**Kick-off: unmanned surveillance helicopter**

A systems integrator needs a small pilotless helicopter to patrol a port authority's fences and quays. Fixed cameras leave gaps there, and guards take too long to reach an alarm. The integrator will fit it to that one site, and its own technicians will look after it.

We plan 20 aircraft a year.

**What it must do**
- Send live day and thermal pictures. The sensor head must cover everything ahead, from 10° above the horizon to straight down, and must still work with a camera 100 g heavier than ours.
- Hover for 40 minutes on one fill or charge, near sea level.
- Weigh 14 kg ready to fly, without fuel, so that two people can lift it.
- Survive a vertical touchdown at 1.5 m/s on level ground.
- Let a safety pilot take over every control, and stop the power unit, even if the autopilot's processor has failed.

**What it must fit**
- The patrol vehicle's load bay: 2.2 m long, 1.2 m wide and 0.8 m high, with the main blades off.
- The site's chargers: the on-board supply is 7.4 V, charged in place through a 5.5 x 2.1 mm plug.

**Conditions**
- Dry weather, full sun, air from -5 to +40 °C. Aircraft are assembled indoors at about 20 °C.
- The power unit must come out for service without taking the frame apart.

**Who builds it**
Our own precision engineering workshop. It has no laminating facility, and we will not make moulding tools for this number.

Please come back with a layout, the sums behind it, and an honest list of what misses.

---

**What 40 minutes in the air asks for**

I expect 16 kg dry and 0.9 kg of fuel, so the rotor lifts 16.9 x 9.81 = 166 N. The ideal hover power, T^1.5/√(2ρA), is 0.77 kW for a 2 m rotor and 0.96 kW for a 1.6 m one. A 2.4 m rotor would move the tail back 0.2 m and use up the load bay. I take 2 m at 1,350 rpm.

With blade drag, paddles and tail rotor, I estimate 12.4 Nm at the mast. That is 1.75 kW there, and about 2.0 kW at the power unit after drive losses and cooling fan.

Batteries lose. Forty minutes at 2.0 kW is 1.33 kWh, or 7.4 kg of cells at 0.18 kWh/kg. A two-stroke at about 0.55 kg/kWh burns 0.73 kg. I choose a fan-cooled 50 cc saw engine of 2.6 kW and a 1.2 litre tank. After the fan's 80 W and 7 % of losses, it gives the mast 16.5 Nm against the 12.4 needed.

**Most of the load in the frame, little in the shell**

A load-bearing shell would be lighter if laminated, but we cannot laminate, and thin formed plastic creeps. Two 2 mm aluminium plates, 110 mm apart, therefore carry engine, gear case, tank, trays and legs. The 1.6 mm ABS shell fairs them and holds small fittings. Along the boom it also shares the tail's weight with the tube inside.

ABS grows about 0.07 mm per metre and kelvin more than the frame. Only the front ribs fix the shell. The rear ribs slide 3 mm each way, and the boom's formers slide on O-rings.

Full sun sets these lengths. Grey paint takes up about 650 W/m² and sheds about 17 W/m² per kelvin from the skin's two faces, so in 40 °C air the skin reaches an estimated 78 °C. I size for 80 °C, with the shaded frame at 40 °C. From assembly at 20 °C the shell then outgrows the frame by 0.093 x 60 - 0.023 x 20 = 5.1 mm per metre: 2.6 mm at the rear ribs and 5.5 mm at the tail servo's cover. The shell's opening leaves 7.5 mm ahead of that cover; 2.5 mm would close at about 50 °C. The side hatches need 1.9 mm, their own growth included, and have 2.5 mm all round.

The tank stands 130 mm behind the mast, so a full load moves the balance by only about 7 mm. The battery sits forward to offset the tail.

**From 11,430 rpm to 1,350**

The ratio is 8.47. One gear pair with a 17-tooth pinion would need 144 teeth, a 146 mm wheel at module 1, which does not fit between the plates. I split it:
- A 15 mm toothed belt, 28 to 51 teeth. It runs at 26.7 m/s and pulls 2,520 W / 26.7 = 94 N.
- A 20 to 93 gear pair in a closed case. Its tooth load is 16.5 Nm / 46.5 mm = 355 N, so the 42CrMo4 teeth are hardened.

A centrifugal clutch frees the engine at idle. A freewheel in the large pulley lets the rotors run on if the engine stops.

**Holding the nose straight**

The tail rotor sits 1,150 mm behind the mast and must push 16.5 / 1.15 = 14 N. At 6,280 rpm its 360 mm disc does that at a lift coefficient of about 0.4.

A 10 x 1 mm tube shaft drives it inside the 22 mm boom tube, between two mitre gear pairs. The shaft floats 2 mm each way, so the boom's length does not disturb the gears.

The two discs overlap in plan. With a main blade flapped down 4°, about 100 mm remains between them.

**A head that stays steady without a computer**

Electronic stabilising would save the paddle bar, but it would leave the safety pilot a twitchy aircraft after a processor failure. I keep the bar, with mixing and washout arms.

Blade and grip pull with an estimated 5.4 kN. The M5 screw that holds each grip sees 5,400 / 14.2 = 380 MPa and is class 12.9. The grips, control arms and swashplate rings are machined from 7075.

Blades are routed spruce with bonded aluminium root plates, whose 76 cm² of glue carries 0.7 MPa. Lead in the nose moves the balance forward against flutter.

Three servos lift the swashplate. Each gives 2 Nm on a 20 mm horn, or 100 N. The blades' own twisting asks under 20 N each at 12° of pitch. The tail servo gives 167 N at 12 mm; the tail blades ask about 20 N. These blade loads are estimates.

**Landing without hitting the camera**

At 1.5 m/s the legs absorb 19 J. Stiff skids with 10 mm of give would pass on 3.8 kN. Three sprung legs with about 30 mm pass on roughly 1.2 kN.

Each front leg bends a solid 16 mm bar of 7075. I size it at 2 m/s: 470 N at 0.375 m from its socket, over a section modulus of 402 mm³, is 440 MPa. The rear leg twists a 31 mm nylon sleeve inside the belly; its give and stress are still to be worked out.

The ball hangs 87 mm clear of the ground. The feet reach only 4 mm further forward than its middle, so the view ahead is free.

**Pointing the cameras**

The 92 mm ball pans endlessly through a slip ring and tilts from +15° to -90°. The camera and 100 g at the ball's front need 0.07 Nm; each actuator is rated 0.3 Nm. Rubber isolators damp the engine's shake.

**Making twenty sets a year**

- Shell: vacuum-formed halves, split on the centre plane so that they leave the plug. Oversize screw holes take up forming scatter.
- Curved fittings, ribs and leg skins: PA12, printed from powder, which allows hollow shapes without tools.
- Plates and trays: laser-cut, with simple folds.
- Head and gearbox parts: mostly flat profiles that can be milled from one or two sides.
- Shafts: turned or sawn to length, then ground.

Engine, clutch, silencer, tank, belt, mitre gears, bearings, servos, gimbal actuators, radios and battery are bought.

**Wires, fuel and the override**

A 7.4 V, 11.2 Ah battery (83 Wh) feeds about 35 W of electronics. Servos, flight electronics and payload have separate fuses, so a short in the ball leaves control alive.

Two receiver channels bypass the processor: one hands all five servos to the pilot, the other grounds the ignition. Looms are to be tied to the frame every 100 mm; the ties are not in the model yet.

Fuel enters through a dry-break coupling behind the right hatch. The breather ends about 350 mm behind the exhaust.

**Building it and getting back in**

The drive goes on the right plate first, followed by tank, rear leg, trays and front servo, then the left plate. The engine hangs in from below, then boom, head, shell, legs and sensor follow.

For service, the exhaust stub and belly hatch come off and the links, hoses and leads are parted. Four M5 screws then release the engine on its mount. The same screws sit in slots that tension the belt.

**Checked against the brief**

Two changes that may be needed are not yet in the model: the 2 kg saving, and thicker bars and sockets for the front legs.

- **Live day and thermal pictures:** to be tested across the site, as cranes and sheds can block the video link.
- **View and 100 g margin:** met, +15° to -90°. Looking level to the rear, the belly blocks the picture; the aircraft must turn.
- **40 minutes:** to be tested. 0.9 kg at 0.55 kg/kWh and 2.0 kW gives 49 minutes.
- **14 kg:** missed. The groups add up to about 16 kg: shell and legs 4.5, engine group 3.2, frame 2.2, rotor head 2.0, main drive 1.7, electronics 1.3, tail 0.7, sensor 0.4. Formed and printed plastic in place of laminate is the first place to look, but shell and legs alone would have to lose 2 / 4.5 = 44 %. So I ask the integrator: is 16 kg, or 8 kg for each of two people, acceptable? If not, 2 kg must come out of several groups before release.
- **1.5 m/s touchdown:** to be tested by drop. The front bars reach about 330 MPa on an even landing. If one leg took all the energy, its bar would see 440 x √2 = 620 MPa and yield. So I must first work out the worst leg's share in a slightly tilted touchdown, and thicken bar and socket if that share passes the yield. The boom tube's share of the tail's weight also needs measuring.
- **Pilot override and stop:** to be tested on the bench.
- **Load bay:** met, 2.0 x 1.04 x 0.76 m, with the paddle bar tipped to its stop.
- **7.4 V and charging plug:** met, with a 7.4 V battery and a 5.5 x 2.1 mm socket behind the left hatch.
- **-5 to +40 °C:** to be tested in full sun. The shell's sliding joints and openings have enough travel for 80 °C of skin temperature, but that figure is an estimate. It must be measured on a parked aircraft before release, which must also show that the ABS keeps its shape at that heat.
- **Engine removal:** met. The engine group, about 199 x 228 mm, drops through the 217 x 240 mm between the belly rails, and the side plates stay bolted.
- **20 a year without laminating or moulding tools:** met; the shell and cowl halves need only forming plugs.

The belt's rating, the engine's power curve, the grip screws' preload and fatigue life, and the blades' flutter speed must also be confirmed before first flight.

design.py (build123d, millimetres) builds the pieces and their assembly, and ends with product, the parts list, where each made piece names the folder of its shop programs. Its other words: bodies: what moves as one, the first standing still; joins: how the copies of a body hold; joints: a tree, each at 0 in the pose drawn; stops: copies that meet at the end of a range; loops: pins that close a linkage; couples: gears, screws, belts and cables; cables: drawn only; order: each copy with the way it comes from, and how far; show: about six seconds of the product at work; yearly: how many are made in a year; spec: the ratings, loads, sizes and flows of such a product; drives: what moves each axis; tools: tool points with their payload; balances: it walks, flies, swims or balances. Part 1 of 5:

FILE: design.py
"""X forward, y left, z up; the mast stands on x = y = 0."""
import math
from bisect import bisect
from contextlib import contextmanager
from functools import cache
from itertools import accumulate

from build123d import *


X, Y, Z = Vector(1, 0, 0), Vector(0, 1, 0), Vector(0, 0, 1)
CUT = Mode.SUBTRACT
PITCH = {2: 0.4, 2.5: 0.45, 3: 0.5, 4: 0.7, 5: 0.8, 6: 1.0, 8: 1.25}  # ISO metric coarse threads
CLEAR = {2: 2.4, 2.5: 2.9, 3: 3.4, 4: 4.5, 5: 5.5}  # their clearance holes
LEAD_IN = 0.3
GLUE = 0.1  # bond line
SIDES = (1, -1)  # left, right

# ---------------------------------------------------------------- main sizes
ROTOR_RADIUS, HUB_Z, BAR_Z, BAR_RADIUS = 1000, 692, 658, 356
TAIL_X, TAIL_Z, TAIL_HUB_Y, TAIL_RADIUS = -1150, 378, 68, 180
BALL_X, BALL_Z, BALL_R = 434, 133, 46
FRAME_Y, PLATE = 55, 2  # inner faces and thickness of the side plates
MAST_D, TIGHT, SLIP = 15, 0.01, 0.04  # a shaft is that much larger where it is pressed in, and that much smaller where it slides

# The pose.
ROTOR_TURN, TEETER, SWASH_Z, TAIL_PITCH = -8.5, 7, 553, 5
BLADE_PITCH, MIXER_TURN = (22.75, 17.25), (12.5, 25.8)  # left and right blade
HORN_TURN, WASHOUT_TURN = 54, 8  # the horns lie level at 4 degrees of blade pitch

# Drive: engine, main rotor and tail rotor turn as 8.47 : 1 : 4.65. From above, engine and layshaft turn clockwise, the main rotor against the clock.
MODULE, GEAR_TEETH, PINION_TEETH = 1, 93, 20
BELT_PITCH, BELT_WIDTH, CLUTCH_TEETH, PULLEY_TEETH, BELT_CENTRES = 5, 15, 28, 51, 86.8  # GT3 375-5MGT
MITRE_MODULE, MITRE_TEETH, MITRE_MOUNT = 1.25, 20, 21.5
GEAR_RATIO = GEAR_TEETH / PINION_TEETH
LAY_X = -MODULE * (GEAR_TEETH + PINION_TEETH) / 2
ENGINE_X = LAY_X + BELT_CENTRES
ENGINE_Z, BELT_Z, CASE_Z, BLOCK_Z, SERVO_Z = 245, 304, 341, 478, 445


# ---------------------------------------------------------------- features
def at(origin, z=Z, x=None):
    """A place with its z axis, and its x axis where that matters."""
    return Plane(origin=Vector(origin), x_dir=x, z_dir=Vector(z)).location


def polar(r, degrees):
    return r * math.cos(math.radians(degrees)), r * math.sin(math.radians(degrees))


def corners(x, y):
    return [(x, y), (-x, y), (-x, -y), (x, -y)]


def outline(points, radius=0.0, plane=Plane.XY):
    """A closed sketch through (u, v) or (u, v, corner radius)."""
    p, edges, ends = [Vector(*q[:2]) for q in points], [], []
    for i, q in enumerate(points):
        r = q[2] if len(q) > 2 else radius
        a, b = (p[i - 1] - p[i]).normalized(), (p[(i + 1) % len(p)] - p[i]).normalized()
        half = math.acos(max(-1, min(1, a.dot(b)))) / 2
        ends.append((p[i] + a * r / math.tan(half), p[i] + b * r / math.tan(half)))
        edges.append([Edge.make_three_point_arc(ends[i][0], p[i] + (a + b).normalized() * (r / math.sin(half) - r), ends[i][1])] if r else [])
    for i, (start, _) in enumerate(ends):
        if (start - ends[i - 1][1]).length > 1e-6:
            edges[i].insert(0, Edge.make_line(ends[i - 1][1], start))
    return plane * Face(Wire([e for pair in edges for e in pair]))


def box_outline(u0, u1, v0, v1, radius=0.0, plane=Plane.XY):
    return outline([(u0, v0), (u1, v0), (u1, v1), (u0, v1)], radius, plane)


def half_section(points):
    """(radius, z) round a turned piece, to be revolved about z."""
    return outline(points, plane=Plane.XZ)


def side_plane(y=0.0):
    """For sketches in (x, z)."""
    return Plane.XZ.offset(-y)


def prism(face, way, length):
    return Solid.extrude(face, Vector(way) * length)


def block(x0, x1, y0, y1, z0, z1):
    return Solid.make_box(x1 - x0, y1 - y0, z1 - z0, Plane((x0, y0, z0)))


def rod(start, way, d, length):
    return Solid.make_cylinder(d / 2, length, Plane(Vector(start), z_dir=Vector(way)))


def oval(centre, long, wide, plane=Plane.XY):
    return Face(Wire([Edge.make_ellipse(long / 2, wide / 2)])).moved(Pos(*centre) * plane.location)


def boss(start, way, d, length):
    add(rod(start, way, d, length))


def hole(start, way, d, depth):
    add(rod(start, way, d, depth), mode=CUT)


def tapped(start, way, d, depth):
    """A blind thread, drilled three pitches deeper."""
    hole(start, way, d, depth)
    hole(start, way, d - PITCH[d], depth + 3 * PITCH[d])


def seat(start, way, d, depth):
    """A bore with its lead-in."""
    hole(start, way, d, depth)
    add(Solid.make_cone(d / 2 + LEAD_IN, d / 2, LEAD_IN, Plane(Vector(start), z_dir=Vector(way))), mode=CUT)


def shaft_profile(*steps, start=0.0, bore=0.0):
    """(diameter, length) after each other along z, with a lead-in at both ends."""
    points, z = [(bore / 2, start)], start
    for d, length in steps:
        points += [(d / 2, z), (d / 2, z + length)]
        z += length
    (r0, z0), (r1, z1) = points[1], points[-1]
    return [points[0], (r0 - LEAD_IN, z0), (r0, z0 + LEAD_IN), *points[2:-1], (r1, z1 - LEAD_IN), (r1 - LEAD_IN, z1), (bore / 2, z1)]


@cache
def make_ring(bore, d, length):
    """Washers, shims, spacers and tubes."""
    with BuildPart() as p:
        boss((0, 0, 0), Z, d, length)
        hole((0, 0, 0), Z, bore, length)
    return p.part


# ---------------------------------------------------------------- skin
WALL = 1.6
# Half sections, from tail to nose: x, keel z, then (y, z) of belly edge, chine, waist, shoulder crease, shoulder edge, valley and hump edge, then roof z.
SKIN_ROWS = [
    (-1262, 346, (7, 347), (16, 351), (17, 368), (17, 378), (16, 399), (10, 402), (5, 403), 404),
    (-1200, 344, (10, 345), (22, 350), (23, 368), (23, 380), (21, 402), (13, 405), (6, 406), 407),
    (-1100, 342, (13, 343), (27, 349), (28, 368), (28, 382), (26, 405), (16, 408), (8, 409), 410),
    (-1020, 340, (15, 341), (30, 348), (31, 368), (31, 384), (28, 409), (17, 413), (9, 414), 415),
    (-800, 335, (24, 337), (41, 346), (42, 374), (42, 394), (39, 426), (24, 439), (12, 441), 442),
    (-650, 331, (32, 334), (53, 346), (54, 384), (54, 408), (50, 442), (32, 459), (16, 462), 463),
    (-540, 313, (40, 316), (64, 344), (65, 392), (65, 420), (60, 456), (39, 472), (19, 475), 476),
    (-440, 286, (49, 290), (76, 330), (77, 402), (77, 430), (71, 468), (46, 482), (23, 485), 486),
    (-375, 256, (55, 260), (85, 297), (86, 412), (86, 440), (80, 479), (52, 488), (26, 490), 491),
    (-330, 231, (60, 235), (92, 270), (93, 410), (101, 434), (94, 484), (58, 491), (29, 493), 494),
    (-240, 196, (70, 201), (105, 232), (107, 396), (128, 418), (120, 491), (66, 499), (33, 501), 502),
    (-110, 143, (81, 149), (123, 205), (125, 380), (151, 403), (141, 496), (72, 503), (38, 505), 506),
    (0, 102, (89, 108), (136, 184), (138, 364), (163, 387), (151, 496), (76, 504), (42, 506), 507),
    (90, 127, (93, 133), (142, 168), (144, 351), (169, 373), (156, 493), (80, 502), (46, 504), 505),
    (180, 164, (94, 169), (143, 183), (145, 338), (168, 360), (155, 482), (88, 492), (52, 495), 497),
    (250, 188, (92, 192), (140, 199), (142, 328), (162, 350), (149, 457), (92, 469), (60, 486), 489),
    (310, 205, (86, 208), (132, 212), (134, 318), (152, 338), (139, 423), (93, 435), (66, 480), 484),
    (365, 209, (78, 212), (121, 216), (123, 308), (139, 327), (128, 391), (95, 401), (75, 467), 478),
    (420, 210, (68, 213), (107, 217), (109, 295), (123, 313), (113, 361), (89, 369), (73, 413), 438),
    (463, 210, (60, 213), (95, 217), (97, 264), (110, 281), (101, 338), (80, 346), (67, 377), 401),
    (500, 210, (53, 213), (86, 217), (90, 228), (98, 237), (90, 318), (71, 326), (59, 349), 369),
    (560, 210, (44, 213), (74, 217), (77, 227), (78, 237), (72, 285), (56, 293), (43, 307), 318),
    (610, 210, (35, 213), (59, 217), (61, 226), (61, 235), (55, 259), (40, 266), (28, 271), 274),
    (630, 211, (31, 213), (51, 216), (53, 224), (53, 232), (49, 248), (35, 252), (22, 254), 255),
]
SKIN_BLENDS = (26, 12, 16, 9, 26, 16, 18)  # how far each corner's blend runs along its two panels
SKIN_STATIONS = [*range(-1262, -660, 40), -626, -594, -566, *range(-540, -290, 20), -276, *range(-250, 240, 30), 256, 278, *range(296, 620, 16), 630]


def faired(xs, values, x):
    """The value at x on a fair curve through the rows, which never overshoots them."""
    k = min(max(bisect(xs, x) - 1, 0), len(xs) - 2)
    rate = lambda i: (values[i + 1] - values[i]) / (xs[i + 1] - xs[i])
    slope = lambda i: rate(0) if i == 0 else rate(i - 1) if i == len(xs) - 1 else 2 * rate(i - 1) * rate(i) / (rate(i - 1) + rate(i)) if rate(i - 1) * rate(i) > 0 else 0
    h = xs[k + 1] - xs[k]
    t = (x - xs[k]) / h
    return (1 + 2 * t) * (1 - t) ** 2 * values[k] + t * (1 - t) ** 2 * h * slope(k) + t * t * (3 - 2 * t) * values[k + 1] + t * t * (t - 1) * h * slope(k + 1)


def skin_corners(x):
    """Keel, then the start, corner and end of each blend, then roof, as y + iz."""
    xs = [r[0] for r in SKIN_ROWS]
    rows = [((0, r[1]), *r[2:-1], (0, r[-1])) for r in SKIN_ROWS]
    p = [complex(*(faired(xs, [r[i][j] for r in rows], x) for j in (0, 1))) for i in range(9)]
    toward = lambda a, b, reach: a + (b - a) / abs(b - a) / math.hypot(1 / reach, 2.2 / abs(b - a))
    return [p[0], *(q for i, reach in enumerate(SKIN_BLENDS, 1) for q in (toward(p[i], p[i - 1], reach), p[i], toward(p[i], p[i + 1], reach))), p[8]]


def skin_edges(x, depth=0.0, seam=0.0):
    """The left half section at x, lying depth under the skin and ending at y = seam."""
    p, ahead = skin_corners(x), skin_corners(x + 0.01)
    out = []
    for i, q in enumerate(p):
        ways = [(b - a) / abs(b - a) * 1j for a, b in zip(p[max(i - 1, 0):i + 1], p[max(i, 1):i + 2])]
        n = sum(ways) / abs(sum(ways))
        lean = ((ahead[i] - q) * n.conjugate()).real / 0.01
        out.append(q + n * depth * math.hypot(1, lean) / (n * ways[0].conjugate()).real)
    for end, nxt in ((0, 1), (-1, -2)):
        out[end] += (out[nxt] - out[end]) * (seam - out[end].real) / (out[nxt] - out[end]).real
    v = [Vector(x, q.real, q.imag) for q in out]
    return [e for i in range(0, len(v) - 1, 3) for e in (Edge.make_line(v[i], v[i + 1]), *([Edge.make_bezier(*v[i + 1:i + 4])] if i + 3 < len(v) else []))]


def stations(x, reach):
    return SKIN_STATIONS[max(bisect(SKIN_STATIONS, x - reach) - 3, 0):bisect(SKIN_STATIONS, x + reach) + 3]


def skin(depth, middle, reach, seam=-2.0):
    """The left half of the body as a solid, depth under the skin, as far as reach from x = middle."""
    wires = []
    for x in stations(middle, reach):
        edges = skin_edges(x, depth, seam)
        wires.append(Wire([*edges, Edge.make_line(edges[-1] @ 1, edges[0] @ 0)]))
    return Solid.make_loft(wires)


def skin_layer(outer, inner, middle, reach, seam=0.0):
    """What lies between two depths under the left half of the skin."""
    wires = []
    for x in stations(middle, reach):
        a, b = skin_edges(x, outer, seam), skin_edges(x, inner, seam)
        wires.append(Wire([*a, Edge.make_line(a[-1] @ 1, b[-1] @ 1), *b[::-1], Edge.make_line(b[0] @ 0, a[0] @ 0)]))
    return Solid.make_loft(wires)


def skin_face(x, depth=0.0):
    """The whole section at x."""
    edges = skin_edges(x, depth)
    return Face(Wire([*edges, *(e.mirror(Plane.XZ) for e in edges[::-1])]))


BELLY, CHINE, FLANK, UNDERCUT, SHOULDER, DECK, HUMP, ROOF = range(8)  # the panels between the blends


def on_skin(x, panel, share=0.5, side=1):
    """A place on the flat of a panel: z stands out of the skin and x points ahead. side 1 is left, -1 right."""
    def point(at, t):
        a, b = skin_corners(at)[3 * panel:3 * panel + 2]
        return Vector(at, side * (a + (b - a) * t).real, (a + (b - a) * t).imag)
    here = point(x, share)
    out = (point(x, share + 0.1) - here).cross(point(x + 1, share) - here).normalized() * side
    return Plane(here, Vector(1, 0, 0) - out * out.X, out).location


def outside(middle, reach, depth=-GLUE):
    """The left and the right half of the body, to be cut from a fitting that is bonded on."""
    half = skin(depth, middle, reach)
    return [half, half.mirror(Plane.XZ)]


def handed(make):
    """A left piece (side 1) and its mirror image (side -1)."""
    left = cache(make)
    return lambda side, *sizes: left(*sizes) if side > 0 else left(*sizes).mirror(Plane.XZ)


# ---------------------------------------------------------------- shell and fittings
COWL_LINE = [(-365, 530), (-365, 418, 45), (430, 296, 70), (492, 205), (492, 180)]  # the cowl lies above and ahead of it
COWL_GAP, SEAM, MAST_HOLE = 0.6, 0.15 / 2, 114  # each body half ends half a bond line short of the middle
SLOT_X, SLOT_PITCH, SLOT_LENGTH, SLOT_SWEEP, SLOT_Y = 303, 32, 22, 0.7, 120
SLOT_SPANS = [(97, 116), (99, 125), (100, 132), (97, 137), (94, 140), (89, 141), (84, 141), (78, 141), (72, 139), (76, 137), (84, 132), (91, 125), (96, 120), (99, 115)]
GRILLE_EDGE = [(390, 81, 9), (448, 74, 200), (526, 58, 200), (581, 39, 31)]  # in plan
GRILLE_RIM, LOUVRES, LOUVRE_X, LOUVRE_PITCH = 8, 12, 409, 14
GRILLE_SCREWS = [(418, 360), (462, 334)]
GRILLE_FOOT, LOUVRE_FOOT = [(388, 440), (399, 412), (450, 372), (520, 323), (560, 300), (575, 280)], 425  # from the side: frame and top louvre end in a land of 1 or more
HATCH_EDGE = [(-195, 240, 25), (23, 222, 25), (23, 347, 25), (-195, 364, 60)]
HATCH_SCREWS, HATCH_POST, HATCH_SEAT_Y = [(-85, 258), (-85, 332)], 60, 122
VENT_EDGE = [(-625, 337, 3), (-545, 317, 90), (-440, 291, 90), (-402, 273, 5), (-402, 305, 20), (-452, 330, 60), (-530, 341, 90), (-625, 344, 3)]
VENT_WINDOW = [(-545, 324), (-440, 298), (-412, 288), (-412, 303), (-454, 324), (-545, 335)]
VENT_FOOT = [(-630, 45), (-595, 39), (-397, 56)]  # in plan: the lower edges of flange and collar are cut upright, and so end in a land
VENT_SLOTS, VENT_X, VENT_PITCH, VENT_DEPTH = 6, -542, 22, 9
RADOME_XS, RADOME_D = (312, -278), 40
FIN_X, ANTENNA_X, BEACON_X = -1049, -768, -1211
FIN_COLLAR = [(FIN_X + 2, 405, 92, 38), (FIN_X + 2, 414, 70, 26), (FIN_X + 1, 422, 59, 21), (FIN_X - 2, 434, 56, 19)]
SPIGOTS = {FIN_X: 14, ANTENNA_X: 11, BEACON_X: 9}
TAILPLANE_PEGS = [(-1225, 371), (-1185, 371)]
FAIRING_NOSE = [(-1135, 357), (-1112, 368, 5), (-1112, 376, 5), (-1135, 387)]  # the tailplane's root fairing ends in a land of 1, not in a feather edge
TAIL_WINDOW = (TAIL_X - 21, TAIL_X + 36, 350, 399)  # round the tail box on the left; in full sun its front edge moves 7 back, toward the bellcrank
KEEL_SLOT, KEEL_T, KEEL_SEAL_T = (-437, -261), 12, 3
PAN_HOLE, EXHAUST_HOLE, EXHAUST_AT, BREATHER_AT = 42, 44, (132, -82), (-214, BELLY, 0.5, -1)  # in the belly
# The engine drops out through the belly hatch's opening with its mount, carburettor, silencer and starter on it
BELLY_WINDOW, BELLY_HALF = (-45, 200), 124
RAIL_FOOT = [(-30, 169), (-27, 172), (10, 161), (50, 155), (100, 155)]  # from the side: the rail's inner edge ends in a land where the chine is steep
DUCT, DUCT_TOP, DUCT_WALL = (ENGINE_X + 60, ENGINE_X + 119, 36.5), ENGINE_Z - 74, 1.6  # rear, front and side: it leads the cooling air from the cylinder overboard
BAFFLE, BAFFLE_T, BAFFLE_SCREWS, PLUG_SLOT = (79, 39), 1, [(6, 11), (6, 32)], (34, 11)  # height and depth; up from its foot and back from its front; the slot's start and half width
BAFFLE_PLACE = at((DUCT[1] + 0.5 + BAFFLE_T, 0, DUCT_TOP - 12), -X, Z)
STARTER_WINDOW = (ENGINE_X - 37, ENGINE_X + 37, 94, 117)  # round the starter's handle on the left
SERVO_WINDOW, SERVO_COVER_SCREWS, COVER_POST_Y = (-908, -807, 342.5, 372), [(-898, 352), (-822, 352)], 29  # over the tail servo on the left
COVER_SLIDE = (2, 7)  # the shell's travel past the servo's cover: forward in the cold, back in full sun
FRONT_RIB_X, REAR_RIB_X, RIB_WIDTH = 265, -235, 16
RIB_SCREWS = {FRONT_RIB_X: (300, 420), REAR_RIB_X: (250, 428)}
RIB_FOOT = -12  # where a rib's screws lie from its web
# The shell grows 0.07 mm a metre and kelvin more than the frame. The front ribs alone place it; the rear ribs slide on bushes, the boom's formers on O-rings
# In full sun, with the skin at 80 degrees and the frame at 40, it outgrows the frame by 5.1 mm a metre
RIB_SLIDE, RIB_BUSH = 3, ((7, 3.3), (12, 2))  # each way; the bush's shank and flange
SHELL_SCREW, SHELL_HOLE, SEAM_SCREW = 2.9, 3.7, 2.2  # the holes for ribs and formers take up the scatter of forming
BOSSES = {SHELL_SCREW: (7.5, 2.4), SEAM_SCREW: (6.5, 1.8)}  # outside and pilot
LAMP, PITOT, SWITCH = (282, SHOULDER, 0.3), (368, SHOULDER, 0.15), (308, HUMP, 0.5)
CAMERA_POD = Pos(610, -75, 231) * Rot(0, 15, 0)
CAMERA_LEAD, POD_SPAN = (600, 240), (-19, 13)
CAMERA_CASE, CAMERA_PLAY = (-14.9, 6.9, -19.9, 19.9), 0.3  # across and up in the pod; the room on each side
SPAR_D, SPAR_SPLAY, SPAR_RAKE, SPAR_FOOT = 16, 36.5, 49.5, (126, FRAME_Y + PLATE, 336)


def cowl_screws(side):
    return [on_skin(x, panel, share, side) for x in RIB_SCREWS for panel, share in ((UNDERCUT, 0.6), (ROOF, 0.2))]


def body_screws(side):
    """Each body half is screwed to its two ribs and to the boom's two formers, so that it comes off."""
    ribs = [(x, panel, share) for x in RIB_SCREWS for panel, share in ((BELLY, 0.9), (CHINE, 0.5), (FLANK, 0.85))]
    return [on_skin(*q, side) for q in [*ribs, (FIN_X, CHINE, 0.8), (ANTENNA_X, CHINE, 0.6)]]


# The halves lap on strips inside the seam; these are bonded to the right half while they are screwed to the left one, so that their holes agree
# The piece that a strip is bonded to, its panel, its ends, and the x of its screws.
SEAM_STRIPS = {
    "Tail roof strip": ("body", ROOF, -1200, -1062, (-1180, -1100)),
    "Boom roof strip": ("body", ROOF, -1036, -781, (-1000, -910, -820)),
    "Rear roof strip": ("body", ROOF, -755, -378, (-720, -610, -500, -400)),
    "Tail keel strip": ("body", BELLY, -1250, -1165, (-1215,)),
    "Boom keel strip": ("body", BELLY, -1036, -905, (-965, -915)),
    "Aerial keel strip": ("body", BELLY, -828, -781, (-800,)),
    "Rear keel strip": ("body", BELLY, -755, -445, (-720, -600, -480)),
    "Rear belly strip": ("body", BELLY, -222, -60, (-200, -90)),
    "Front belly strip": ("body", BELLY, 278, 400, (300, 380)),
    "Rear cowl strip": ("cowl", ROOF, -222, -62, (-150, -75)),
    "Front cowl strip": ("cowl", ROOF, 62, 252, (75, 165)),
    "Nose strip": ("cowl", BELLY, 500, 610, (520,)),
}
STRIP_HALF, STRIP_SCREW_Y, STRIP_RIB, LONG_STRIP = 9, 5.5, (3, 11), 240  # the long strips have a rib, so wide and so deep under the skin
COMPASS, COMPASS_X, COMPASS_Z, COMPASS_STRIP = (22, 17, 6), -450, 471, "Rear roof strip"  # it hangs far from magneto, servos and battery leads


def strip_screws(name):
    _, panel, _, _, xs = SEAM_STRIPS[name]
    share = lambda x: STRIP_SCREW_Y / skin_corners(x)[1].real if panel == BELLY else 1 - STRIP_SCREW_Y / skin_corners(x)[-2].real
    return [on_skin(x, panel, share(x)) for x in xs]


def seam_screws(shell):
    return [place for name, row in SEAM_STRIPS.items() if row[0] == shell for place in strip_screws(name)]


def cap_screw(side):
    return on_skin(SKIN_STATIONS[-1] - 8, BELLY, 0.2, side)


def spar_socket(side):
    """On a side plate: x runs with the spar, z stands out of the plate."""
    dx, dz = polar(1, -SPAR_RAKE)
    return at((SPAR_FOOT[0], side * SPAR_FOOT[1], SPAR_FOOT[2]), Y * side, (dx, 0, dz))


SPAR_AXIS = Rot(0, 90 - SPAR_SPLAY, 0)  # in the socket


def cowl_outline(gap=0.0):
    line = [(x + gap, z + gap, *r) for x, z, *r in COWL_LINE]
    return outline([*line, (700, line[-1][1]), (700, line[0][1])], plane=side_plane(-5))


def slot_outlines():
    front = lambda k, y: SLOT_X - k * SLOT_PITCH - (y - SLOT_Y) * SLOT_SWEEP
    return [outline([(front(k, a), a), (front(k, b), b), (front(k, b) - SLOT_LENGTH, b), (front(k, a) - SLOT_LENGTH, a)], 3.2) for k, (a, b) in enumerate(SLOT_SPANS)]


def grille_outline(inset=0.0):
    plan = outline([*GRILLE_EDGE, *((x, -y, r) for x, y, r in GRILLE_EDGE[::-1])])
    return Face(plan.outer_wire().offset_2d(-inset)) if inset else plan


def hatch_outline(inset=0.0):
    return outline([(x + inset * (1 if x < HATCH_SCREWS[0][0] else -1), z + inset * (1 if z < HATCH_SCREWS[1][1] else -1), r - inset) for x, z, r in HATCH_EDGE], plane=side_plane(80))


def spar_window():
    return box_outline(-24, 24, -12, 12, 11.5, Plane(spar_socket(1) * Pos(118, 0, 60)))


def body_windows(side):
    """What is routed from the side, in the left half's place."""
    windows = [hatch_outline(-1.5), spar_window(), outline(VENT_WINDOW, 4, side_plane(25))]  # the hatch stays on the frame while the shell grows
    return windows + [box_outline(*TAIL_WINDOW, 6, side_plane(12)), servo_outline()] * (side > 0)


def servo_outline(inset=0.0, slide=(0, 0)):
    x0, x1, z0, z1 = SERVO_WINDOW
    return box_outline(x0 + inset + slide[0], x1 - inset - slide[1], z0 + inset, z1 - inset, 6 - inset, side_plane(20))


def belly_outline(inset=0.0):
    return box_outline(BELLY_WINDOW[0] + inset, BELLY_WINDOW[1] - inset, inset - BELLY_HALF, BELLY_HALF - inset, 12 - inset, Plane.XY.offset(90))


def belly_screws(side):
    return [on_skin(x, panel, share, side) for x in (BELLY_WINDOW[0] + 7, BELLY_WINDOW[1] - 7) for panel, share in ((BELLY, 0.45), (CHINE, 0.1))]


def keel_slot():
    """The rear leg's root rises into it with its seals."""
    y = KEEL_T / 2 + KEEL_SEAL_T + 0.5
    return box_outline(*KEEL_SLOT, -y, y, 3.2)


def body_notches():
    """Half holes on the seam: x, diameter, and whether in the roof (1) or the belly (-1)."""
    return [*((x, d + 1, -1 if x == ANTENNA_X else 1) for x, d in SPIGOTS.items()), (BALL_X, PAN_HOLE, -1)]


def cowl_notches():
    return [(0, MAST_HOLE), *((x, RADOME_D) for x in RADOME_XS)]


def drill(place, d, length=12):
    """A hole square to the skin, half of it on each side."""
    return rod((place * Pos(0, 0, length / 2)).position, -Plane(place).z_dir, d, length)


@cache
def body_half():
    with BuildPart() as p:
        add(skin_layer(0, WALL, -385, 880, SEAM), clean=False)
        notches = [rod((x, 0, TAIL_Z if x < -500 else 280), Z * way, d, 200) for x, d, way in body_notches()]
        windows = [prism(face, Y, 100) for face in body_windows(-1)]
        add([prism(cowl_outline(), Y, 200), prism(keel_slot(), Z, 320), prism(belly_outline(), Z, 130), *windows, *notches], mode=CUT, clean=False)
        add([drill(place, SHELL_HOLE) for place in body_screws(1)], mode=CUT, clean=False)
    return p.part


def make_body(side):
    half = body_half()
    with BuildPart() as p:
        add(half, clean=False)
        if side > 0:
            add([*(prism(face, Y, 100) for face in body_windows(1)[-2:]), *(drill(place, CLEAR[2]) for place in seam_screws("body"))], mode=CUT, clean=False)
        else:
            add([drill(on_skin(*BREATHER_AT[:3]), 5), *(rod((x, 10, z), Y, 6.2, 30) for x, z in TAILPLANE_PEGS)], mode=CUT, clean=False)
    return p.part if side > 0 else p.part.mirror(Plane.XZ)


@cache
def cowl_half():
    with BuildPart() as p:
        add(skin_layer(0, WALL, 135, 500, GLUE), clean=False)
        add(prism(cowl_outline(COWL_GAP), Y, 200), mode=Mode.INTERSECT, clean=False)
        slots = [prism(Pos(0, 0, 405) * face, Z, 110) for face in slot_outlines()]
        notches = [rod((x, 0, 460), Z, d, 60) for x, d in cowl_notches()]
        holes = [*(drill(place, SHELL_HOLE) for place in cowl_screws(1)), drill(cap_screw(1), CLEAR[2]), drill(on_skin(*LAMP), 6)]
        add([*slots, prism(Pos(0, 0, 270) * grille_outline(-0.5), Z, 220), *notches, *holes], mode=CUT, clean=False)  # the grille stays on the frame while the cowl grows
    return p.part


def make_cowl(side):
    half = cowl_half()
    with BuildPart() as p:
        add(half, clean=False)
        if side > 0:
            add([drill(place, CLEAR[2]) for place in seam_screws("cowl")], mode=CUT, clean=False)
        else:
            add([drill(on_skin(*PITOT), 5), drill(on_skin(*SWITCH), 24, 16), rod((CAMERA_LEAD[0], 55, CAMERA_LEAD[1]), Y, 6, 20)], mode=CUT, clean=False)
    return p.part if side > 0 else p.part.mirror(Plane.XZ)


def screw_boss(inside, place, screw, depth):
    """For a tapping screw through the skin."""
    d, pilot = BOSSES[screw]
    add(inside & rod(place.position, -Plane(place).z_dir, d, depth))
    add(drill(place, pilot, 2 * depth + 1), mode=CUT)


@cache
def make_seam_strip(name):
    _, panel, x0, x1, _ = SEAM_STRIPS[name]
    span = (x0 + x1) / 2, (x1 - x0) / 2
    layer, inside = skin_layer(WALL + GLUE, WALL + 2.1, *span), skin(WALL + 0.6, *span)
    way, seam = (-1, -1) if panel == ROOF else (1, 0)
    spine = lambda depth: [(x, skin_corners(x)[seam].imag + way * depth) for x in (x0 + 3 + (x1 - x0 - 6) * k / 12 for k in range(13))]
    with BuildPart() as p:
        add(layer & block(x0, x1, -1, STRIP_HALF, *((TAIL_Z, 600) if panel == ROOF else (0, 235 if x0 > 0 else TAIL_Z))))
        mirror(about=Plane.XZ)
        if x1 - x0 > LONG_STRIP:
            extrude(outline([*spine(WALL + 1.3), *spine(STRIP_RIB[1])[::-1]], plane=side_plane()), STRIP_RIB[0] / 2, both=True)
        if name == COMPASS_STRIP:
            a, b, cradle = COMPASS[0] / 2 + GLUE, COMPASS[1] / 2 + GLUE, Plane((COMPASS_X, 0, COMPASS_Z - 1))
            extrude(box_outline(-a - 2, a + 2, -b - 2, b + 2, 4, cradle), 3)
            extrude(box_outline(-a - 2, a + 2, -STRIP_RIB[0] / 2, STRIP_RIB[0] / 2, plane=cradle), 8)
            extrude(box_outline(-a, a, -b, b, 2, cradle), 1, mode=CUT)
        for place in strip_screws(name):
            screw_boss(inside, place, SEAM_SCREW, 7)
    return p.part


@handed
def make_hatch():
    panel, backing, inside = skin_layer(0, WALL, -86, 110), skin_layer(WALL - 0.5, WALL + 3, -86, 110), skin(WALL - 0.5, -86, 8)
    with BuildPart() as p:
        add(panel & prism(hatch_outline(1), Y, 100))
        add(backing & prism(hatch_outline(3), Y, 100).cut(prism(hatch_outline(5), Y, 100)))  # stiffening rim
        for x, z in HATCH_SCREWS:
            add(inside & rod((x, FRAME_Y + PLATE + HATCH_POST, z), Y, 13, 30))
            hole((x, 100, z), Y, CLEAR[4], 50)
            hole((x, HATCH_SEAT_Y, z), Y, 8.2, 20)
    return p.part


@cache
def make_belly_hatch():
    (x0, x1), (rear, front, side) = BELLY_WINDOW, DUCT
    span = (x0 + x1) / 2, (x1 - x0) / 2
    panel, inside = skin_layer(0, WALL, *span), skin(WALL - 0.5, *span, 0.0)
    duct = lambda inset: prism(box_outline(rear + inset, front - inset, inset - side, side - inset, 4 - inset, Plane.XY.offset(90)), Z, DUCT_TOP - 90)
    with BuildPart() as p:  # nylon, which bears the engine's heat and oil
        add(panel & prism(belly_outline(0.5), Z, 130))
        add(inside & duct(0).cut(duct(DUCT_WALL)))
        add([prism(box_outline(rear + 3, front - 3, y, y + 9.6, 2), Z, 170) for y in (1, 12.4, 23.8)], mode=CUT)  # air outlet
        for up, back in BAFFLE_SCREWS:
            start = (BAFFLE_PLACE * Pos(up, 0, back)).position + Y * side
            boss(start, -Y, 7.5, 10)
            hole(start, -Y, 2.4, 10)
        add([drill(place, CLEAR[3]) for place in belly_screws(1)], mode=CUT)
        mirror(about=Plane.XZ)
        add([prism(box_outline(x, x + 7, -92, -62, 3), Z, 170) for x in range(38, 100, 12)], mode=CUT)  # air for the silencer
        extrude(box_outline(*STARTER_WINDOW, 8), 175, dir=Z, mode=CUT)
        hole((*EXHAUST_AT, 90), Z, EXHAUST_HOLE, 85)
        hole((0, 0, 90), Z, 6, 20)  # drains the lowest point
    return p.part


@cache
def make_baffle():
    """Stands on the belly hatch's duct and keeps the air on the cylinder's fins; x points up, z toward the crankcase."""
    (high, deep), t = BAFFLE, BAFFLE_T
    y = DUCT[2] + t
    with BuildPart() as p:  # metal, as it lies next to the exhaust port
        extrude(outline([(-y, deep), (-y, 0, 2 * t), (y, 0, 2 * t), (y, deep), (y - t, deep), (y - t, t, t), (t - y, t, t), (t - y, deep)], plane=Plane.YZ), high, dir=X)
        add(block(PLUG_SLOT[0], high, -PLUG_SLOT[1], PLUG_SLOT[1], 0, t), mode=CUT)  # for the spark plug
        add([rod((up, -y, back), Y, CLEAR[3], 2 * y) for up, back in BAFFLE_SCREWS], mode=CUT)
    return p.part


@handed
def make_belly_rail():
    (x0, x1), y = BELLY_WINDOW, BELLY_HALF
    span = (x0 + x1) / 2, (x1 - x0) / 2 + 10
    layer, inside = skin_layer(WALL + GLUE, WALL + 3.1, *span), skin(WALL + 1, *span)
    plan = [(x0 - 10, 0.5), (x0 + 14, 0.5), (x0 + 14, y - 4, 6), (x1 - 14, y - 4, 6), (x1 - 14, 0.5), (x1 + 10, 0.5), (x1 + 10, y + 10), (x0 - 10, y + 10)]
    side = [(x0 - 15, 90), (x1 + 15, 90), (x1 + 15, 196), (90, 166, 100), (20, 175, 100), (x0 - 15, 198)]
    with BuildPart() as p:  # bonded inside the edge of the belly's opening
        add(layer & prism(outline(plan, plane=Plane.XY.offset(90)), Z, 112) & prism(outline(side, plane=side_plane()), Y, 150))
        extrude(outline([*RAIL_FOOT, (RAIL_FOOT[-1][0], 140), (RAIL_FOOT[0][0], 140)], plane=side_plane()), 150, dir=Y, mode=CUT)
        for place in belly_screws(1):
            add(inside & rod(place.position, -Plane(place).z_dir, 9, 9))
            add(drill(place, 4, 20), mode=CUT)
    return p.part


@cache
def make_servo_cover():
    panel, inside = skin_layer(0, WALL, -860, 50), skin(WALL - 0.5, -860, 50)
    with BuildPart() as p:
        add(panel & prism(servo_outline(0.5, COVER_SLIDE), Y, 40))
        for x, z in SERVO_COVER_SCREWS:
            add(inside & rod((x, COVER_POST_Y, z), Y, 8, 15))
            hole((x, 20, z), Y, CLEAR[2], 30)
            hole((x, COVER_POST_Y + 3, z), Y, 4.8, 10)
    return p.part


@handed
def make_vent():
    layer = skin_layer(-2.8, -1.5 * GLUE, -513, 112)
    window = lambda inset: prism(Face(outline(VENT_WINDOW, 4, side_plane(20)).outer_wire().offset_2d(-inset)), Y, 100)
    foot = prism(outline([*VENT_FOOT, (VENT_FOOT[-1][0], 0), (VENT_FOOT[0][0], 0)]), Z, TAIL_Z)
    collar = skin(-1, -480, 70) & window(0.5).cut(skin(WALL, -480, 70).moved(Pos(0, -VENT_DEPTH, 0)), foot.moved(Pos(0, 1 - VENT_DEPTH, 0)))
    with BuildPart() as p:
        add(layer & prism(outline(VENT_EDGE, plane=side_plane(20)), Y, 100))
        add(foot, mode=CUT)
        add(collar, clean=False)  # locates it in the window
        add([window(2.5) & block(x, x + VENT_PITCH - 6, 0, 130, 250, 350) for x in range(VENT_X, VENT_X + VENT_SLOTS * VENT_PITCH, VENT_PITCH)], mode=CUT)
    return p.part


@cache
def make_grille():
    plan = lambda inset: prism(Pos(0, 0, 270) * grille_outline(inset), Z, 220)
    frame, louvres, inside = skin_layer(-1.2, WALL + 2, 485, 105), skin(-2.5, 485, 105, 0.0), skin(WALL + 1, 440, 28)
    with BuildPart() as p:
        for x in range(LOUVRE_X, LOUVRE_X + LOUVRES * LOUVRE_PITCH, LOUVRE_PITCH):
            z = skin_corners(x)[-1].imag
            fall = z - skin_corners(x)[17].imag  # a louvre follows the crown of the nose
            slat = [(x + 4.5, z + 4.5), (x + 6.5, z + 3), (x - 9.5 - 0.25 * fall, z - 17 - 0.4 * fall), (x - 11.5 - 0.25 * fall, z - 15.5 - 0.4 * fall)]
            extrude(outline(slat, plane=side_plane()), 85, dir=Y)
        add(plan(GRILLE_RIM - 2), mode=Mode.INTERSECT)
        add(block(GRILLE_FOOT[0][0], GRILLE_FOOT[1][0], 0, 85, LOUVRE_FOOT - 5, LOUVRE_FOOT), mode=CUT)
        add(louvres, mode=Mode.INTERSECT, clean=False)
        under = prism(outline([*GRILLE_FOOT, (GRILLE_FOOT[0][0], GRILLE_FOOT[-1][1])], plane=side_plane()), Y, 85)
        add(frame & plan(0.7).cut(plan(GRILLE_RIM), under), clean=False)
        lugs = [block(x - 4, x + 4, FRAME_Y - 7, FRAME_Y, z - 5, z + 85).cut(rod((x, FRAME_Y, z), -Y, 2.4, 8)) for x, z in GRILLE_SCREWS]
        add([inside & lug for lug in lugs], clean=False)
        mirror(about=Plane.XZ)
    return p.part


def end_cap(x, way, depth, lip):
    """Closes the skin at x; the lip lies inside it."""
    rim = skin_face(x + way * GLUE)
    middle = rim.center()
    size = lambda face, f, dx: face.scale(f, about=(face.center().X, 0, middle.Z)).moved(Pos(way * dx, 0, 0))
    inner = [skin_face(x, WALL + 0.2).moved(Pos(way * dx, 0, 0)) for dx in (-lip, GLUE)]
    with BuildPart() as p:
        loft([rim, size(rim, 0.94, depth * 0.6), size(rim, 0.8, depth)], ruled=True)
        loft(inner, ruled=True)
        loft([size(inner[0], 0.72, -0.5), size(inner[1], 0.72, depth - 3)], ruled=True, mode=CUT)
    return p.part


NOSE_LAMP = (SKIN_STATIONS[-1] + 8.1, 0, 233)


@cache
def make_nose_cap():
    cap = end_cap(SKIN_STATIONS[-1], 1, 8, 14)
    with BuildPart() as p:
        add(cap)
        hole(NOSE_LAMP, -X, 20.1, 5)
        for side in SIDES:
            add(drill(cap_screw(side), 1.8, 18), mode=CUT)
    return p.part


@cache
def make_tail_cap():
    return end_cap(SKIN_STATIONS[0], -1, 8, 8)


@cache
def make_radome(x):
    """The cap over a satellite aerial, bonded under the right cowl."""
    dome, flange = skin(-1.5, x, 25, 0.0), skin_layer(WALL + GLUE, WALL + 2.1, x, 25)
    floor = radome_floor(x)
    with BuildPart() as p:
        add(dome & rod((x, 0, floor), Z, RADOME_D - 1, 30))
        add(flange & rod((x, 0, floor - 10), Z, RADOME_D + 10, 40))
        mirror(about=Plane.XZ)
        hole((x, 0, floor), Z, 30.2, 6)
    return p.part


def radome_floor(x):
    return round(skin_corners(x)[-1].imag) - 11


@handed
def make_rib(x):
    flange, web, inside = skin_layer(WALL + GLUE, WALL + 2.1, x, 9), skin(WALL + 1.1, x, 2), skin(WALL + 0.6, x, 9)
    c = [(q.real, q.imag) for q in skin_corners(x)]
    (_, chine_z), (waist_y, waist_z), (edge_y, edge_z) = c[5], c[8], c[14]
    y, (low, high) = FRAME_Y + PLATE, RIB_SCREWS[x]
    slide, r = (RIB_SLIDE, RIB_BUSH[0][0] / 2 + 0.15) if x == REAR_RIB_X else (0, CLEAR[4] / 2)
    with BuildPart() as p:
        add(flange & block(x - RIB_WIDTH / 2, x + RIB_WIDTH / 2, 0.3, 200, 0, 600))
        add(web & block(x - 1.25, x + 1.25, y, 200, 0, 600))
        window = [(y + 13, chine_z + 16), (waist_y - 16, chine_z + 16), (waist_y - 16, waist_z + 10), (edge_y - 18, edge_z - 18), (y + 13, edge_z - 18)]
        extrude(outline(window, 8, Plane.YZ.offset(x)), 3, both=True, mode=CUT)
        add(block(x + RIB_FOOT - slide - r - 4, x + 1.25, y, y + 3, low - 7, high + 7))
        for z in (low, high):
            if slide:
                extrude(box_outline(x + RIB_FOOT - slide - r, x + RIB_FOOT + slide + r, z - r, z + r, r - 0.1, side_plane(y)), 3, dir=Y, mode=CUT)
            else:
                hole((x + RIB_FOOT, y, z), Y, 2 * r, 3)
        for place in (*cowl_screws(1), *body_screws(1)):
            if abs(place.position.X - x) < 1:
                screw_boss(inside, place, SHELL_SCREW, 11)
    return p.part


RIB_BUSH_PROFILE = shaft_profile(*RIB_BUSH, bore=CLEAR[4])


@cache
def make_rib_bush():
    with BuildPart() as p:  # 0.3 longer than the rib's foot is thick
        revolve(half_section(RIB_BUSH_PROFILE), Axis.Z)
    return p.part


TUBE_D, TUBE_WALL, TUBE_PIN_HOLE = 22, 0.6, 2.05
FORMER_HUB, FORMER_RING, FORMER_GROOVE, FORMER_RING_XS = (29.5, 26), (21.5, 2.5), (26.2, 3.4), (-9.5, 9.5)  # hub and groove: diameter and length
FLANGE_SCREWS = corners(12.4, 12.4)  # at both ends of the tail tube
# For the tail link, the leads, and the driver that reaches the tail box's screws.
FORMER_HOLES = {FIN_X: [(10, 355, 14), (-11, 355, 9), *((y, TAIL_Z + z, 5) for y, z in FLANGE_SCREWS)], ANTENNA_X: [(-20, 356, 14), (20, 356, 14), (-17, 408, 22), (17, 408, 22)]}


@cache
def make_former(x, way):
    """Slides on the tail tube and carries the boom there, with a socket for the fin (way 1) or the aerial (-1)."""
    flange, web, inside = skin_layer(WALL + GLUE, WALL + 2.1, x, 9), skin(WALL + 1.1, x, 2, 0.0), skin(WALL + 0.6, x, 9, 0.0)
    with BuildPart() as p:
        add(flange & block(x - 9, x + 9, -1, 100, 0, 600))
        add(web & block(x - 1, x + 1, -1, 100, 0, 600))
        add(inside & rod((x, 0, TAIL_Z), Z * way, SPIGOTS[x] + 5, 80))
        screw_boss(inside, next(place for place in body_screws(1) if abs(place.position.X - x) < 1), SHELL_SCREW, 11)
        mirror(about=Plane.XZ)
        boss((x - FORMER_HUB[1] / 2, 0, TAIL_Z), X, *FORMER_HUB)
        hole((x - FORMER_HUB[1] / 2, 0, TAIL_Z), X, TUBE_D + 0.6, FORMER_HUB[1])
        for dx in FORMER_RING_XS:
            hole((x + dx - FORMER_GROOVE[1] / 2, 0, TAIL_Z), X, *FORMER_GROOVE)
        hole((x, 0, TAIL_Z + 13 * way), Z * way, SPIGOTS[x] + 2 * GLUE, 80)
        for y, z, d in FORMER_HOLES[x]:
            hole((x - 11, y, z), X, d, 22)
        if way < 0:
            hole((x, 0, TAIL_Z - 17.5), X, 5, 10)
    return p.part


def mast_fairing(x, root, tip, spigot_z, collar=()):
    """A hollow blade on the seam, from root to tip (x, z, chord, thickness), with its spigot; the collar's rows are given likewise."""
    body, way = outside(root[0], 50), math.copysign(1, tip[1] - root[1])
    sweep = (tip[0] - root[0]) / abs(tip[1] - root[1])
    shape = lambda wall, lift: [oval((x + dz * sweep, 0, z + dz * way), chord - 4 * wall, t - 2 * wall) for (x, z, chord, t), dz in ((root, lift), (tip, -2 * wall))]
    with BuildPart() as p:
        loft(shape(0, 0))
        if collar:
            loft([oval((middle, 0, z), chord, t) for middle, z, chord, t in collar])
        add(body, mode=CUT)
        boss((x, 0, spigot_z), Z * way, SPIGOTS[x], abs(root[1] - spigot_z) + 12)
        loft(shape(1.2, 14), mode=CUT)
        hole((x, 0, spigot_z), Z * way, 5, abs(root[1] - spigot_z) + 16)
    return p.part


@cache
def make_fin():
    return mast_fairing(FIN_X, (FIN_X + 1, 406, 56, 17), (-1088, 720, 18, 8), TAIL_Z + 14, FIN_COLLAR)


@cache
def make_antenna_blade():
    return mast_fairing(ANTENNA_X, (ANTENNA_X, 340, 45, 13), (-765, 195, 33, 8), TAIL_Z - 22)


@cache
def make_tailplane():
    body = [outside(-1160, 100)[1], block(-1280, SKIN_STATIONS[0] + 1, -17.3, 0, 340, 400)]
    blend = [(-10, -1258, -1060, 371, 44), (-29, -1271, -1112, 372, 32), (-34, -1275, -1131, 372.5, 28.5), (-44, -1282, -1149, 373, 26.5)]
    rows = [*blend, (-146, -1356, -1286, 380, 15), (-152, -1356, -1300, 380, 7)]  # y, trailing and leading x, z, thickness
    section = lambda y, x0, x1, z, t, wall=0: oval(((x0 + x1) / 2, y, z), x1 - x0 - 6 * wall, t - 2 * wall, Plane.XZ)
    with BuildPart() as p:
        loft([section(*row) for row in rows], ruled=True)
        add(body, mode=CUT)
        extrude(outline([*FAIRING_NOSE, (-1100, FAIRING_NOSE[-1][1]), (-1100, FAIRING_NOSE[0][1])], plane=side_plane()), 40, dir=-Y, mode=CUT)
        loft([section(-34, -1275, -1137, 372.5, 27.5, 1.3), section(-143, -1354, -1282, 379.8, 15.3, 1.3)], mode=CUT)
        for x, z in TAILPLANE_PEGS:
            boss((x, -15, z), -Y, 6, 14)
            hole((x, -15, z), -Y, 4, 20)
    return p.part


BEACON_Z, BEACON_GASKET = 432, (20, 28, 4)
BEACON_FOOT = [(401, 54, 32), (410, 37, 31), (420, 31, 29), (BEACON_Z, 28, 28)]  # z, length and width


@cache
def make_beacon_base():
    body = outside(BEACON_X, 30, -1.5 * GLUE)
    with BuildPart() as p:
        loft([oval((BEACON_X, 0, z), long, wide) for z, long, wide in BEACON_FOOT])
        add(body, mode=CUT)
        boss((BEACON_X, 0, 398), Z, SPIGOTS[BEACON_X], 12)
        hole((BEACON_X, 0, 398), Z, 5, 40)
        hole((BEACON_X, 0, 413), Z, 24, 16)
    return p.part


@cache
def make_beacon_lens():
    with BuildPart() as p:
        revolve(outline([(0, 14), (11, 14, 10), (12.5, 0), (10.5, 0), (9.2, 12.2, 8), (0, 12.2)], plane=Plane.XZ), Axis.Z)
    return p.part


LAMP_FACE = 7


@handed
def make_lamp_base():
    body, place = outside(LAMP[0], 48)[0], on_skin(*LAMP)
    with BuildPart() as p:
        loft([place * oval((2, 0, -5), 90, 52), place * oval((-2, 0, LAMP_FACE), 68, 38)])
        add(body, mode=CUT)
        add(drill(place, 5, 20), mode=CUT)
    return p.part

@cache
def make_lamp_lens():
    drop = lambda wall: outline([(-34 + 2 * wall, 0), (-26 + wall, 10 - wall, 20), (8, 19.5 - wall, 40), (29 - wall, 13 - wall, 11), (29 - wall, 0)])
    with BuildPart() as p:
        revolve(drop(0), Axis.X)
        revolve(drop(1.6), Axis.X, mode=CUT)
        split(bisect_by=Plane.XY.offset(1))
    return p.part


@cache
def make_pitot():
    body, foot = outside(PITOT[0], 20)[1], on_skin(*PITOT, -1).position
    axis = foot + Vector(0, -14, 6)
    with BuildPart() as p:
        loft([oval(foot + Vector(0, 9, -2), 24, 7, Plane.XZ), oval(axis, 18, 5, Plane.XZ)])
        add(body, mode=CUT)
        revolve(outline([(-19, 0), (-17, 3), (-6, 6, 14), (12, 6, 5), (15, 3), (36, 3), (36, 0)]).moved(Pos(axis)), Axis(axis, X))
        hole(axis, X, 2, 40)
        hole(axis, foot - axis, 2, 20)
    return p.part


SWITCH_FACE = on_skin(*SWITCH, -1) * Rot(25, 0, 0) * Pos(0, 1.5, 9.5)  # it stands nearly upright on the hump


@cache
def make_switch_bezel():
    body = outside(SWITCH[0], 20)[1]
    with BuildPart() as p:
        add(SWITCH_FACE * prism(box_outline(-13, 13, -13.5, 13.5, 3), -Z, 30))
        add(body, mode=CUT)
        add(SWITCH_FACE * block(-6.35, 6.35, -9.46, 9.46, -20, 1), mode=CUT)  # tight on the ends of a 19 x 12.7 rocker switch
    return p.part


def camera_outline(x, play=0.0):
    y0, y1, z0, z1 = CAMERA_CASE
    return box_outline(y0 - play, y1 + play, z0 - play, z1 + play, 5 + play, Plane.YZ.offset(x))


@cache
def make_camera_pod():
    body = [outside(610, 25)[1], block(SKIN_STATIONS[-1] - 1, 650, -53.5, 0, 200, 260)]
    pod = prism(box_outline(-17, 30, -23, 23, 7, Plane.YZ.offset(POD_SPAN[0])), X, POD_SPAN[1] - POD_SPAN[0])
    with BuildPart() as p:
        add(CAMERA_POD * pod.fillet(4, pod.faces().sort_by(Axis.X)[0].edges()))
        add(body, mode=CUT)
        add(CAMERA_POD * prism(camera_outline(POD_SPAN[0] + 3, CAMERA_PLAY), X, 40), mode=CUT)
        hole((CAMERA_LEAD[0], -55, CAMERA_LEAD[1]), -Y, 6, 18)
    return p.part


# ---------------------------------------------------------------- legs
# Upright sections of the left leg: y, trailing edge (x, z), leading edge (x, z), thickness.
LEG_ROOT, LEG_ANKLE = (143, (76, 207), (259, 263), 62), (350, (318, 23), (413, 39), 30)
FOOT_SEAM, FOOT_HEEL, FOOT_TOE = 361, (377, (339, 8), (434, 10), 22), (518, (380, 4), (438, 4), 12)
# The spar is the leg's spring: it bends freely from its socket to the sleeve, and the leg's root rides on foam, clear of the shell.
# A landing at 2 m/s puts 9.5 J into each leg: 470 N, 41 mm of stroke and 440 MPa, under the 7075 bar's yield.
SPAR_SPAN, SLEEVE_START, SPAR_BOLT, SPAR_HOLE, SPAR_ROOM = (20, 370), 290, 36, 5.1, 28
LEG_WALL, LEG_WEBS, WEB_SPAN = 1.6, (0.23, 0.46, 0.685), (226, 348)  # shares of the chord, of which the last carries the sleeve; from and to y
ROOT_Y, SEAL_T, SEAL_LIFT = 152.5, 15, 5.5  # the shell squeezes the foam by about a third
LEG_WAY = Vector(198, 207, -204).normalized()  # from the middle of the root to the middle of the ankle


def leg_row(y):
    t = (y - LEG_ROOT[0]) / (LEG_ANKLE[0] - LEG_ROOT[0])
    mix = lambda a, b: tuple(u + (v - u) * t for u, v in zip(a, b))
    return y, mix(LEG_ROOT[1], LEG_ANKLE[1]), mix(LEG_ROOT[2], LEG_ANKLE[2]), LEG_ROOT[3] + (LEG_ANKLE[3] - LEG_ROOT[3]) * t


def leg_section(row, wall=0.0):
    y, trailing, leading, thick = row
    a, chord = complex(*trailing), complex(*leading) - complex(*trailing)
    half = [(0, 0.17, 0.08), (0.3, 0.68, 2), (0.83, 1.08, 0.5), (0.985, 0.3, 0.55)]  # share of the chord, of the half thickness, and corner radius
    points = []
    for u, w, r in [*half, *((u, -w, r) for u, w, r in half[::-1])]:
        high = max(abs(w) * thick / 2 - 1.5 * wall, 0.08 * thick - wall / 2)
        q = a + chord / abs(chord) * complex(2 * wall + u * (abs(chord) - 3.4 * wall), math.copysign(high, w))
        points.append((q.real, q.imag, min(r * max(thick - 9 * max(wall, 0), 6) / 2, 1.3 * high if u > 0.9 else thick)))
    return outline(points, plane=side_plane(y))


def leg_loft(y0, y1, wall=0.0):
    return Solid.make_loft([leg_section(leg_row(y), wall).outer_wire() for y in (y0, y1)], ruled=True)


def leg_web(share):
    """Joins the leg's two faces, so that they do not buckle."""
    def section(y, trailing, leading, thick):
        a, chord = complex(*trailing), complex(*leading) - complex(*trailing)
        points = [a + chord * share + chord / abs(chord) * complex(u, v) for u, v in corners(1.1, thick)]
        return outline([(q.real, q.imag) for q in points], plane=side_plane(y)).outer_wire()
    return Solid.make_loft([section(*leg_row(y)) for y in WEB_SPAN], ruled=True)


SPAR = Plane(spar_socket(1) * SPAR_AXIS)


@handed
def make_leg():
    sleeve = rod(SPAR.origin + SPAR.z_dir * SLEEVE_START, SPAR.z_dir, SPAR_D + 5, SPAR_SPAN[1] - SLEEVE_START + 2)
    with BuildPart() as p:
        add(leg_loft(ROOT_Y, FOOT_SEAM))
        add(leg_loft(ROOT_Y + 2, FOOT_SEAM + 1, LEG_WALL).cut(sleeve, *(leg_web(share) for share in LEG_WEBS)), mode=CUT)
        hole(SPAR.origin, SPAR.z_dir, SPAR_ROOM, 200)
        hole(SPAR.origin, SPAR.z_dir, SPAR_D + 6, SLEEVE_START)
        hole(SPAR.origin, SPAR.z_dir, SPAR_D + 2 * GLUE, SPAR_SPAN[1])
    return p.part


@cache
def make_root_seal():
    """Flat on z = 0, with y up."""
    flat = lambda wall: side_plane(ROOT_Y).to_local_coords(leg_section(leg_row(ROOT_Y), wall))
    spar = SPAR.origin + SPAR.z_dir * (ROOT_Y - 2 / 3 * SEAL_T - SPAR.origin.Y) / SPAR.z_dir.Y
    with BuildPart() as p:
        extrude(Pos(0, SEAL_LIFT) * flat(-2.5), SEAL_T, dir=Z)
        extrude(Pos(0, SEAL_LIFT / 2) * flat(6), SEAL_T, dir=Z, mode=CUT)
        hole((spar.X, spar.Z, 0), Z, 1.5 * SPAR_D, SEAL_T)
    return p.part


@handed
def make_foot():
    y, wall = FOOT_SEAM, 2.6
    with BuildPart() as p:
        loft([leg_section(row) for row in (leg_row(y + GLUE), FOOT_HEEL, FOOT_TOE)], ruled=True)
        extrude(leg_section(leg_row(y + 1), LEG_WALL + 0.2), 18, dir=-LEG_WAY)  # spigot
        add(block(300, 450, 300, 530, -20, 0), mode=CUT)
        loft([leg_section(FOOT_HEEL, wall), leg_section(leg_row(y + 1), wall + 0.6), leg_section(leg_row(y + 1), wall + 0.6).moved(Pos(LEG_WAY * -20))], ruled=True, mode=CUT)
        loft([box_outline(372, 422, 5, 13, 3.5, side_plane(FOOT_HEEL[0] - 1)), box_outline(394, 428, 3, 7, 1.5, side_plane(FOOT_TOE[0] - 12))], mode=CUT)
    return p.part


REAR_LEG_BOLTS, SHOE_Z, SPACER_D = [(-370, 302), (-290, 258)], 44, 8
SHOE_PEGS, PEG_D, PEG_BOND, PEG_SLIDE = (-548, -516), 7, 0.2, 0.6  # the rear peg places the shoe; the front one clocks it, in a slot that is so much longer each way
KEEL_SEAL, KEEL_SEAL_Y = [(-424, 279.5), (-434, 261), (-368, 219), (-336, 204), (-315, 224), (-335, 233), (-385, 260.5)], KEEL_T / 2
# The rear leg's spring is a torsion sleeve on the front spacer; an arm at each end of it reaches back to the rear spacer
TORSION_D, TORSION_FILLET, TORSION_HUB, TORSION_EYE, TORSION_ARM = 31, 5, 42, 18, 10


@cache
def make_rear_leg():
    body = outside(-350, 110, -2)  # the belly comes down on the strut as the shell grows back
    rear, front = (Vector(x, 0, z) for x, z in REAR_LEG_BOLTS)
    spring, reach, y = Plane(front, x_dir=rear - front, z_dir=Y), (rear - front).length, FRAME_Y - 0.2
    flank = math.degrees(math.acos((TORSION_HUB - TORSION_EYE) / 2 / reach))
    (u0, v0), (u1, v1) = polar(TORSION_HUB / 2, flank), polar(TORSION_EYE / 2, flank)
    with BuildPart() as p:
        loft([oval((-484, 0, SHOE_Z), 46, 19), oval((-270, 0, 226), 62, 26)])
        loft([oval((-553, 0, SHOE_Z), 24, 13), oval((-409, 0, 290), 20, 11.5)])
        extrude(outline([(-412, 285), (-437, 245), (-338, 193, 14), (-368, 166), (-358, 166), (-290, 225)], plane=side_plane()), 3, both=True)  # web between the struts
        extrude(outline(KEEL_SEAL, plane=side_plane()), KEEL_SEAL_Y, both=True)
        add(body, mode=CUT)
        extrude(outline([(-563, SHOE_Z), (-470, SHOE_Z), (-480, 62), (-505, 50, 12), (-534, 54, 9), (-535, 76), (-545, 74)], plane=side_plane()), 4.5, both=True)
        keel = [(-431, 272), (-335, 221), (-268, 197), (-268, 280, 18), (-304, 280, 18), (-345, 262, 30), (-422, 292, 4)]  # inside the belly
        extrude(outline(keel, plane=side_plane()), KEEL_T / 2, both=True)
        boss(front - Y * y, Y, TORSION_D, 2 * y)
        for side in SIDES:
            with BuildSketch(spring.offset(y * side)):
                Circle(TORSION_HUB / 2)
                Polygon((u0, -v0), (reach + u1, -v1), (reach + u1, v1), (u0, v0), align=None)
                with Locations((reach, 0)):
                    Circle(TORSION_EYE / 2)
            extrude(amount=-TORSION_ARM * side)
        fillet([e for e in p.edges().filter_by(GeomType.CIRCLE) if math.isclose(e.radius, TORSION_D / 2)], TORSION_FILLET)
        for x, z in REAR_LEG_BOLTS:
            hole((x, -FRAME_Y, z), Y, SPACER_D + 0.2, 2 * FRAME_Y)
        loft([oval((-484, 0, SHOE_Z), 34, 13), oval((-322, 0, 182), 46, 18)], mode=CUT)
        for x in SHOE_PEGS:
            boss((x, 0, SHOE_Z), -Z, PEG_D, 12)
    return p.part


@cache
def make_keel_seal():
    with BuildPart() as p:  # on each side of the rear leg's root
        extrude(outline(KEEL_SEAL), KEEL_SEAL_T, dir=Z)
    return p.part


@cache
def make_rear_shoe():
    (rear, front), r = SHOE_PEGS, PEG_D / 2 + PEG_BOND
    with BuildPart() as p:
        loft([box_outline(-567, -459, -10, 10, 9.5, Plane.XY.offset(SHOE_Z - GLUE)), box_outline(-588, -503, -9, 9, 8.5)])
        add(prism(outline([(-595, -1), (-530, -1), (-595, 10)], plane=side_plane(-15)), Y, 30), mode=CUT)
        hole((rear, 0, SHOE_Z), -Z, 2 * r, 13)
        with BuildSketch(Plane((front, 0, SHOE_Z))):
            SlotCenterToCenter(2 * PEG_SLIDE, 2 * r)
        extrude(amount=-13, mode=CUT)
        for x in SHOE_PEGS:
            hole((x, 0, SHOE_Z), -Z, 5, 18)
        extrude(outline([(-574, 9), (-502, 9), (-482, 28), (-566, 28)], 4, side_plane()), 6, both=True, mode=CUT)
    return p.part


# ---------------------------------------------------------------- standard parts
HEADS = {"ISO4762": {2: (3.8, 2), 2.5: (4.5, 2.5), 3: (5.5, 3), 4: (7, 4), 5: (8.5, 5), 6: (10, 6)}, "ISO7380": {3: (5.7, 1.65), 4: (7.6, 2.2), 6: (10.5, 3.3)}, "TAPPING": {2.2: (4.2, 1.8), 2.9: (5.5, 2.4)}}
NUTS = {3: (5.5, 4), 4: (7, 5), 5: (8, 6.2), 6: (10, 7), 8: (13, 9.2)}
BEARINGS = {"6902": (15, 28, 7), "6900": (10, 22, 6), "6800": (10, 19, 5), "6700": (10, 15, 4), "688": (8, 16, 5), "686": (6, 13, 5), "684": (4, 9, 4), "6806": (30, 42, 7), "MR126": (6, 12, 4)}
SEATS = {name: (round(d - TIGHT, 2), width) for name, (_, d, width) in BEARINGS.items()}  # N7 in aluminium
BONDED_SEATS = {name: (round(d + 0.04, 2), width) for name, (_, d, width) in BEARINGS.items()}  # with retaining compound, where the load pulls both ways or the wall is nylon
THRUST_BEARINGS = {"AXK 0619": (6, 18.9, 7.5), "F6-12M": (6, 12, 4.5)}


@cache
def make_screw(kind, d, length):
    across, high = HEADS[kind][d]
    top = [(across / 2, high * 0.9), (across * 0.45, high)] if kind == "ISO4762" else [(across / 2, high * 0.15), (across * 0.45, high * 0.4), (across * 0.2, high)]
    tip = 0.8 * d if kind == "TAPPING" else 0.12 * d
    with BuildPart() as p:
        revolve(half_section([(0, -length), (d * (0.1 if kind == "TAPPING" else 0.38), -length), (d / 2, tip - length), (d / 2, 0), (across / 2, 0), *top, (0, high)]), Axis.Z)
        with BuildSketch(Plane.XY.offset(high)):
            RegularPolygon(d * (0.45 if kind == "ISO4762" else 0.34), 6)
        extrude(amount=-0.55 * high, mode=CUT)
    return p.part
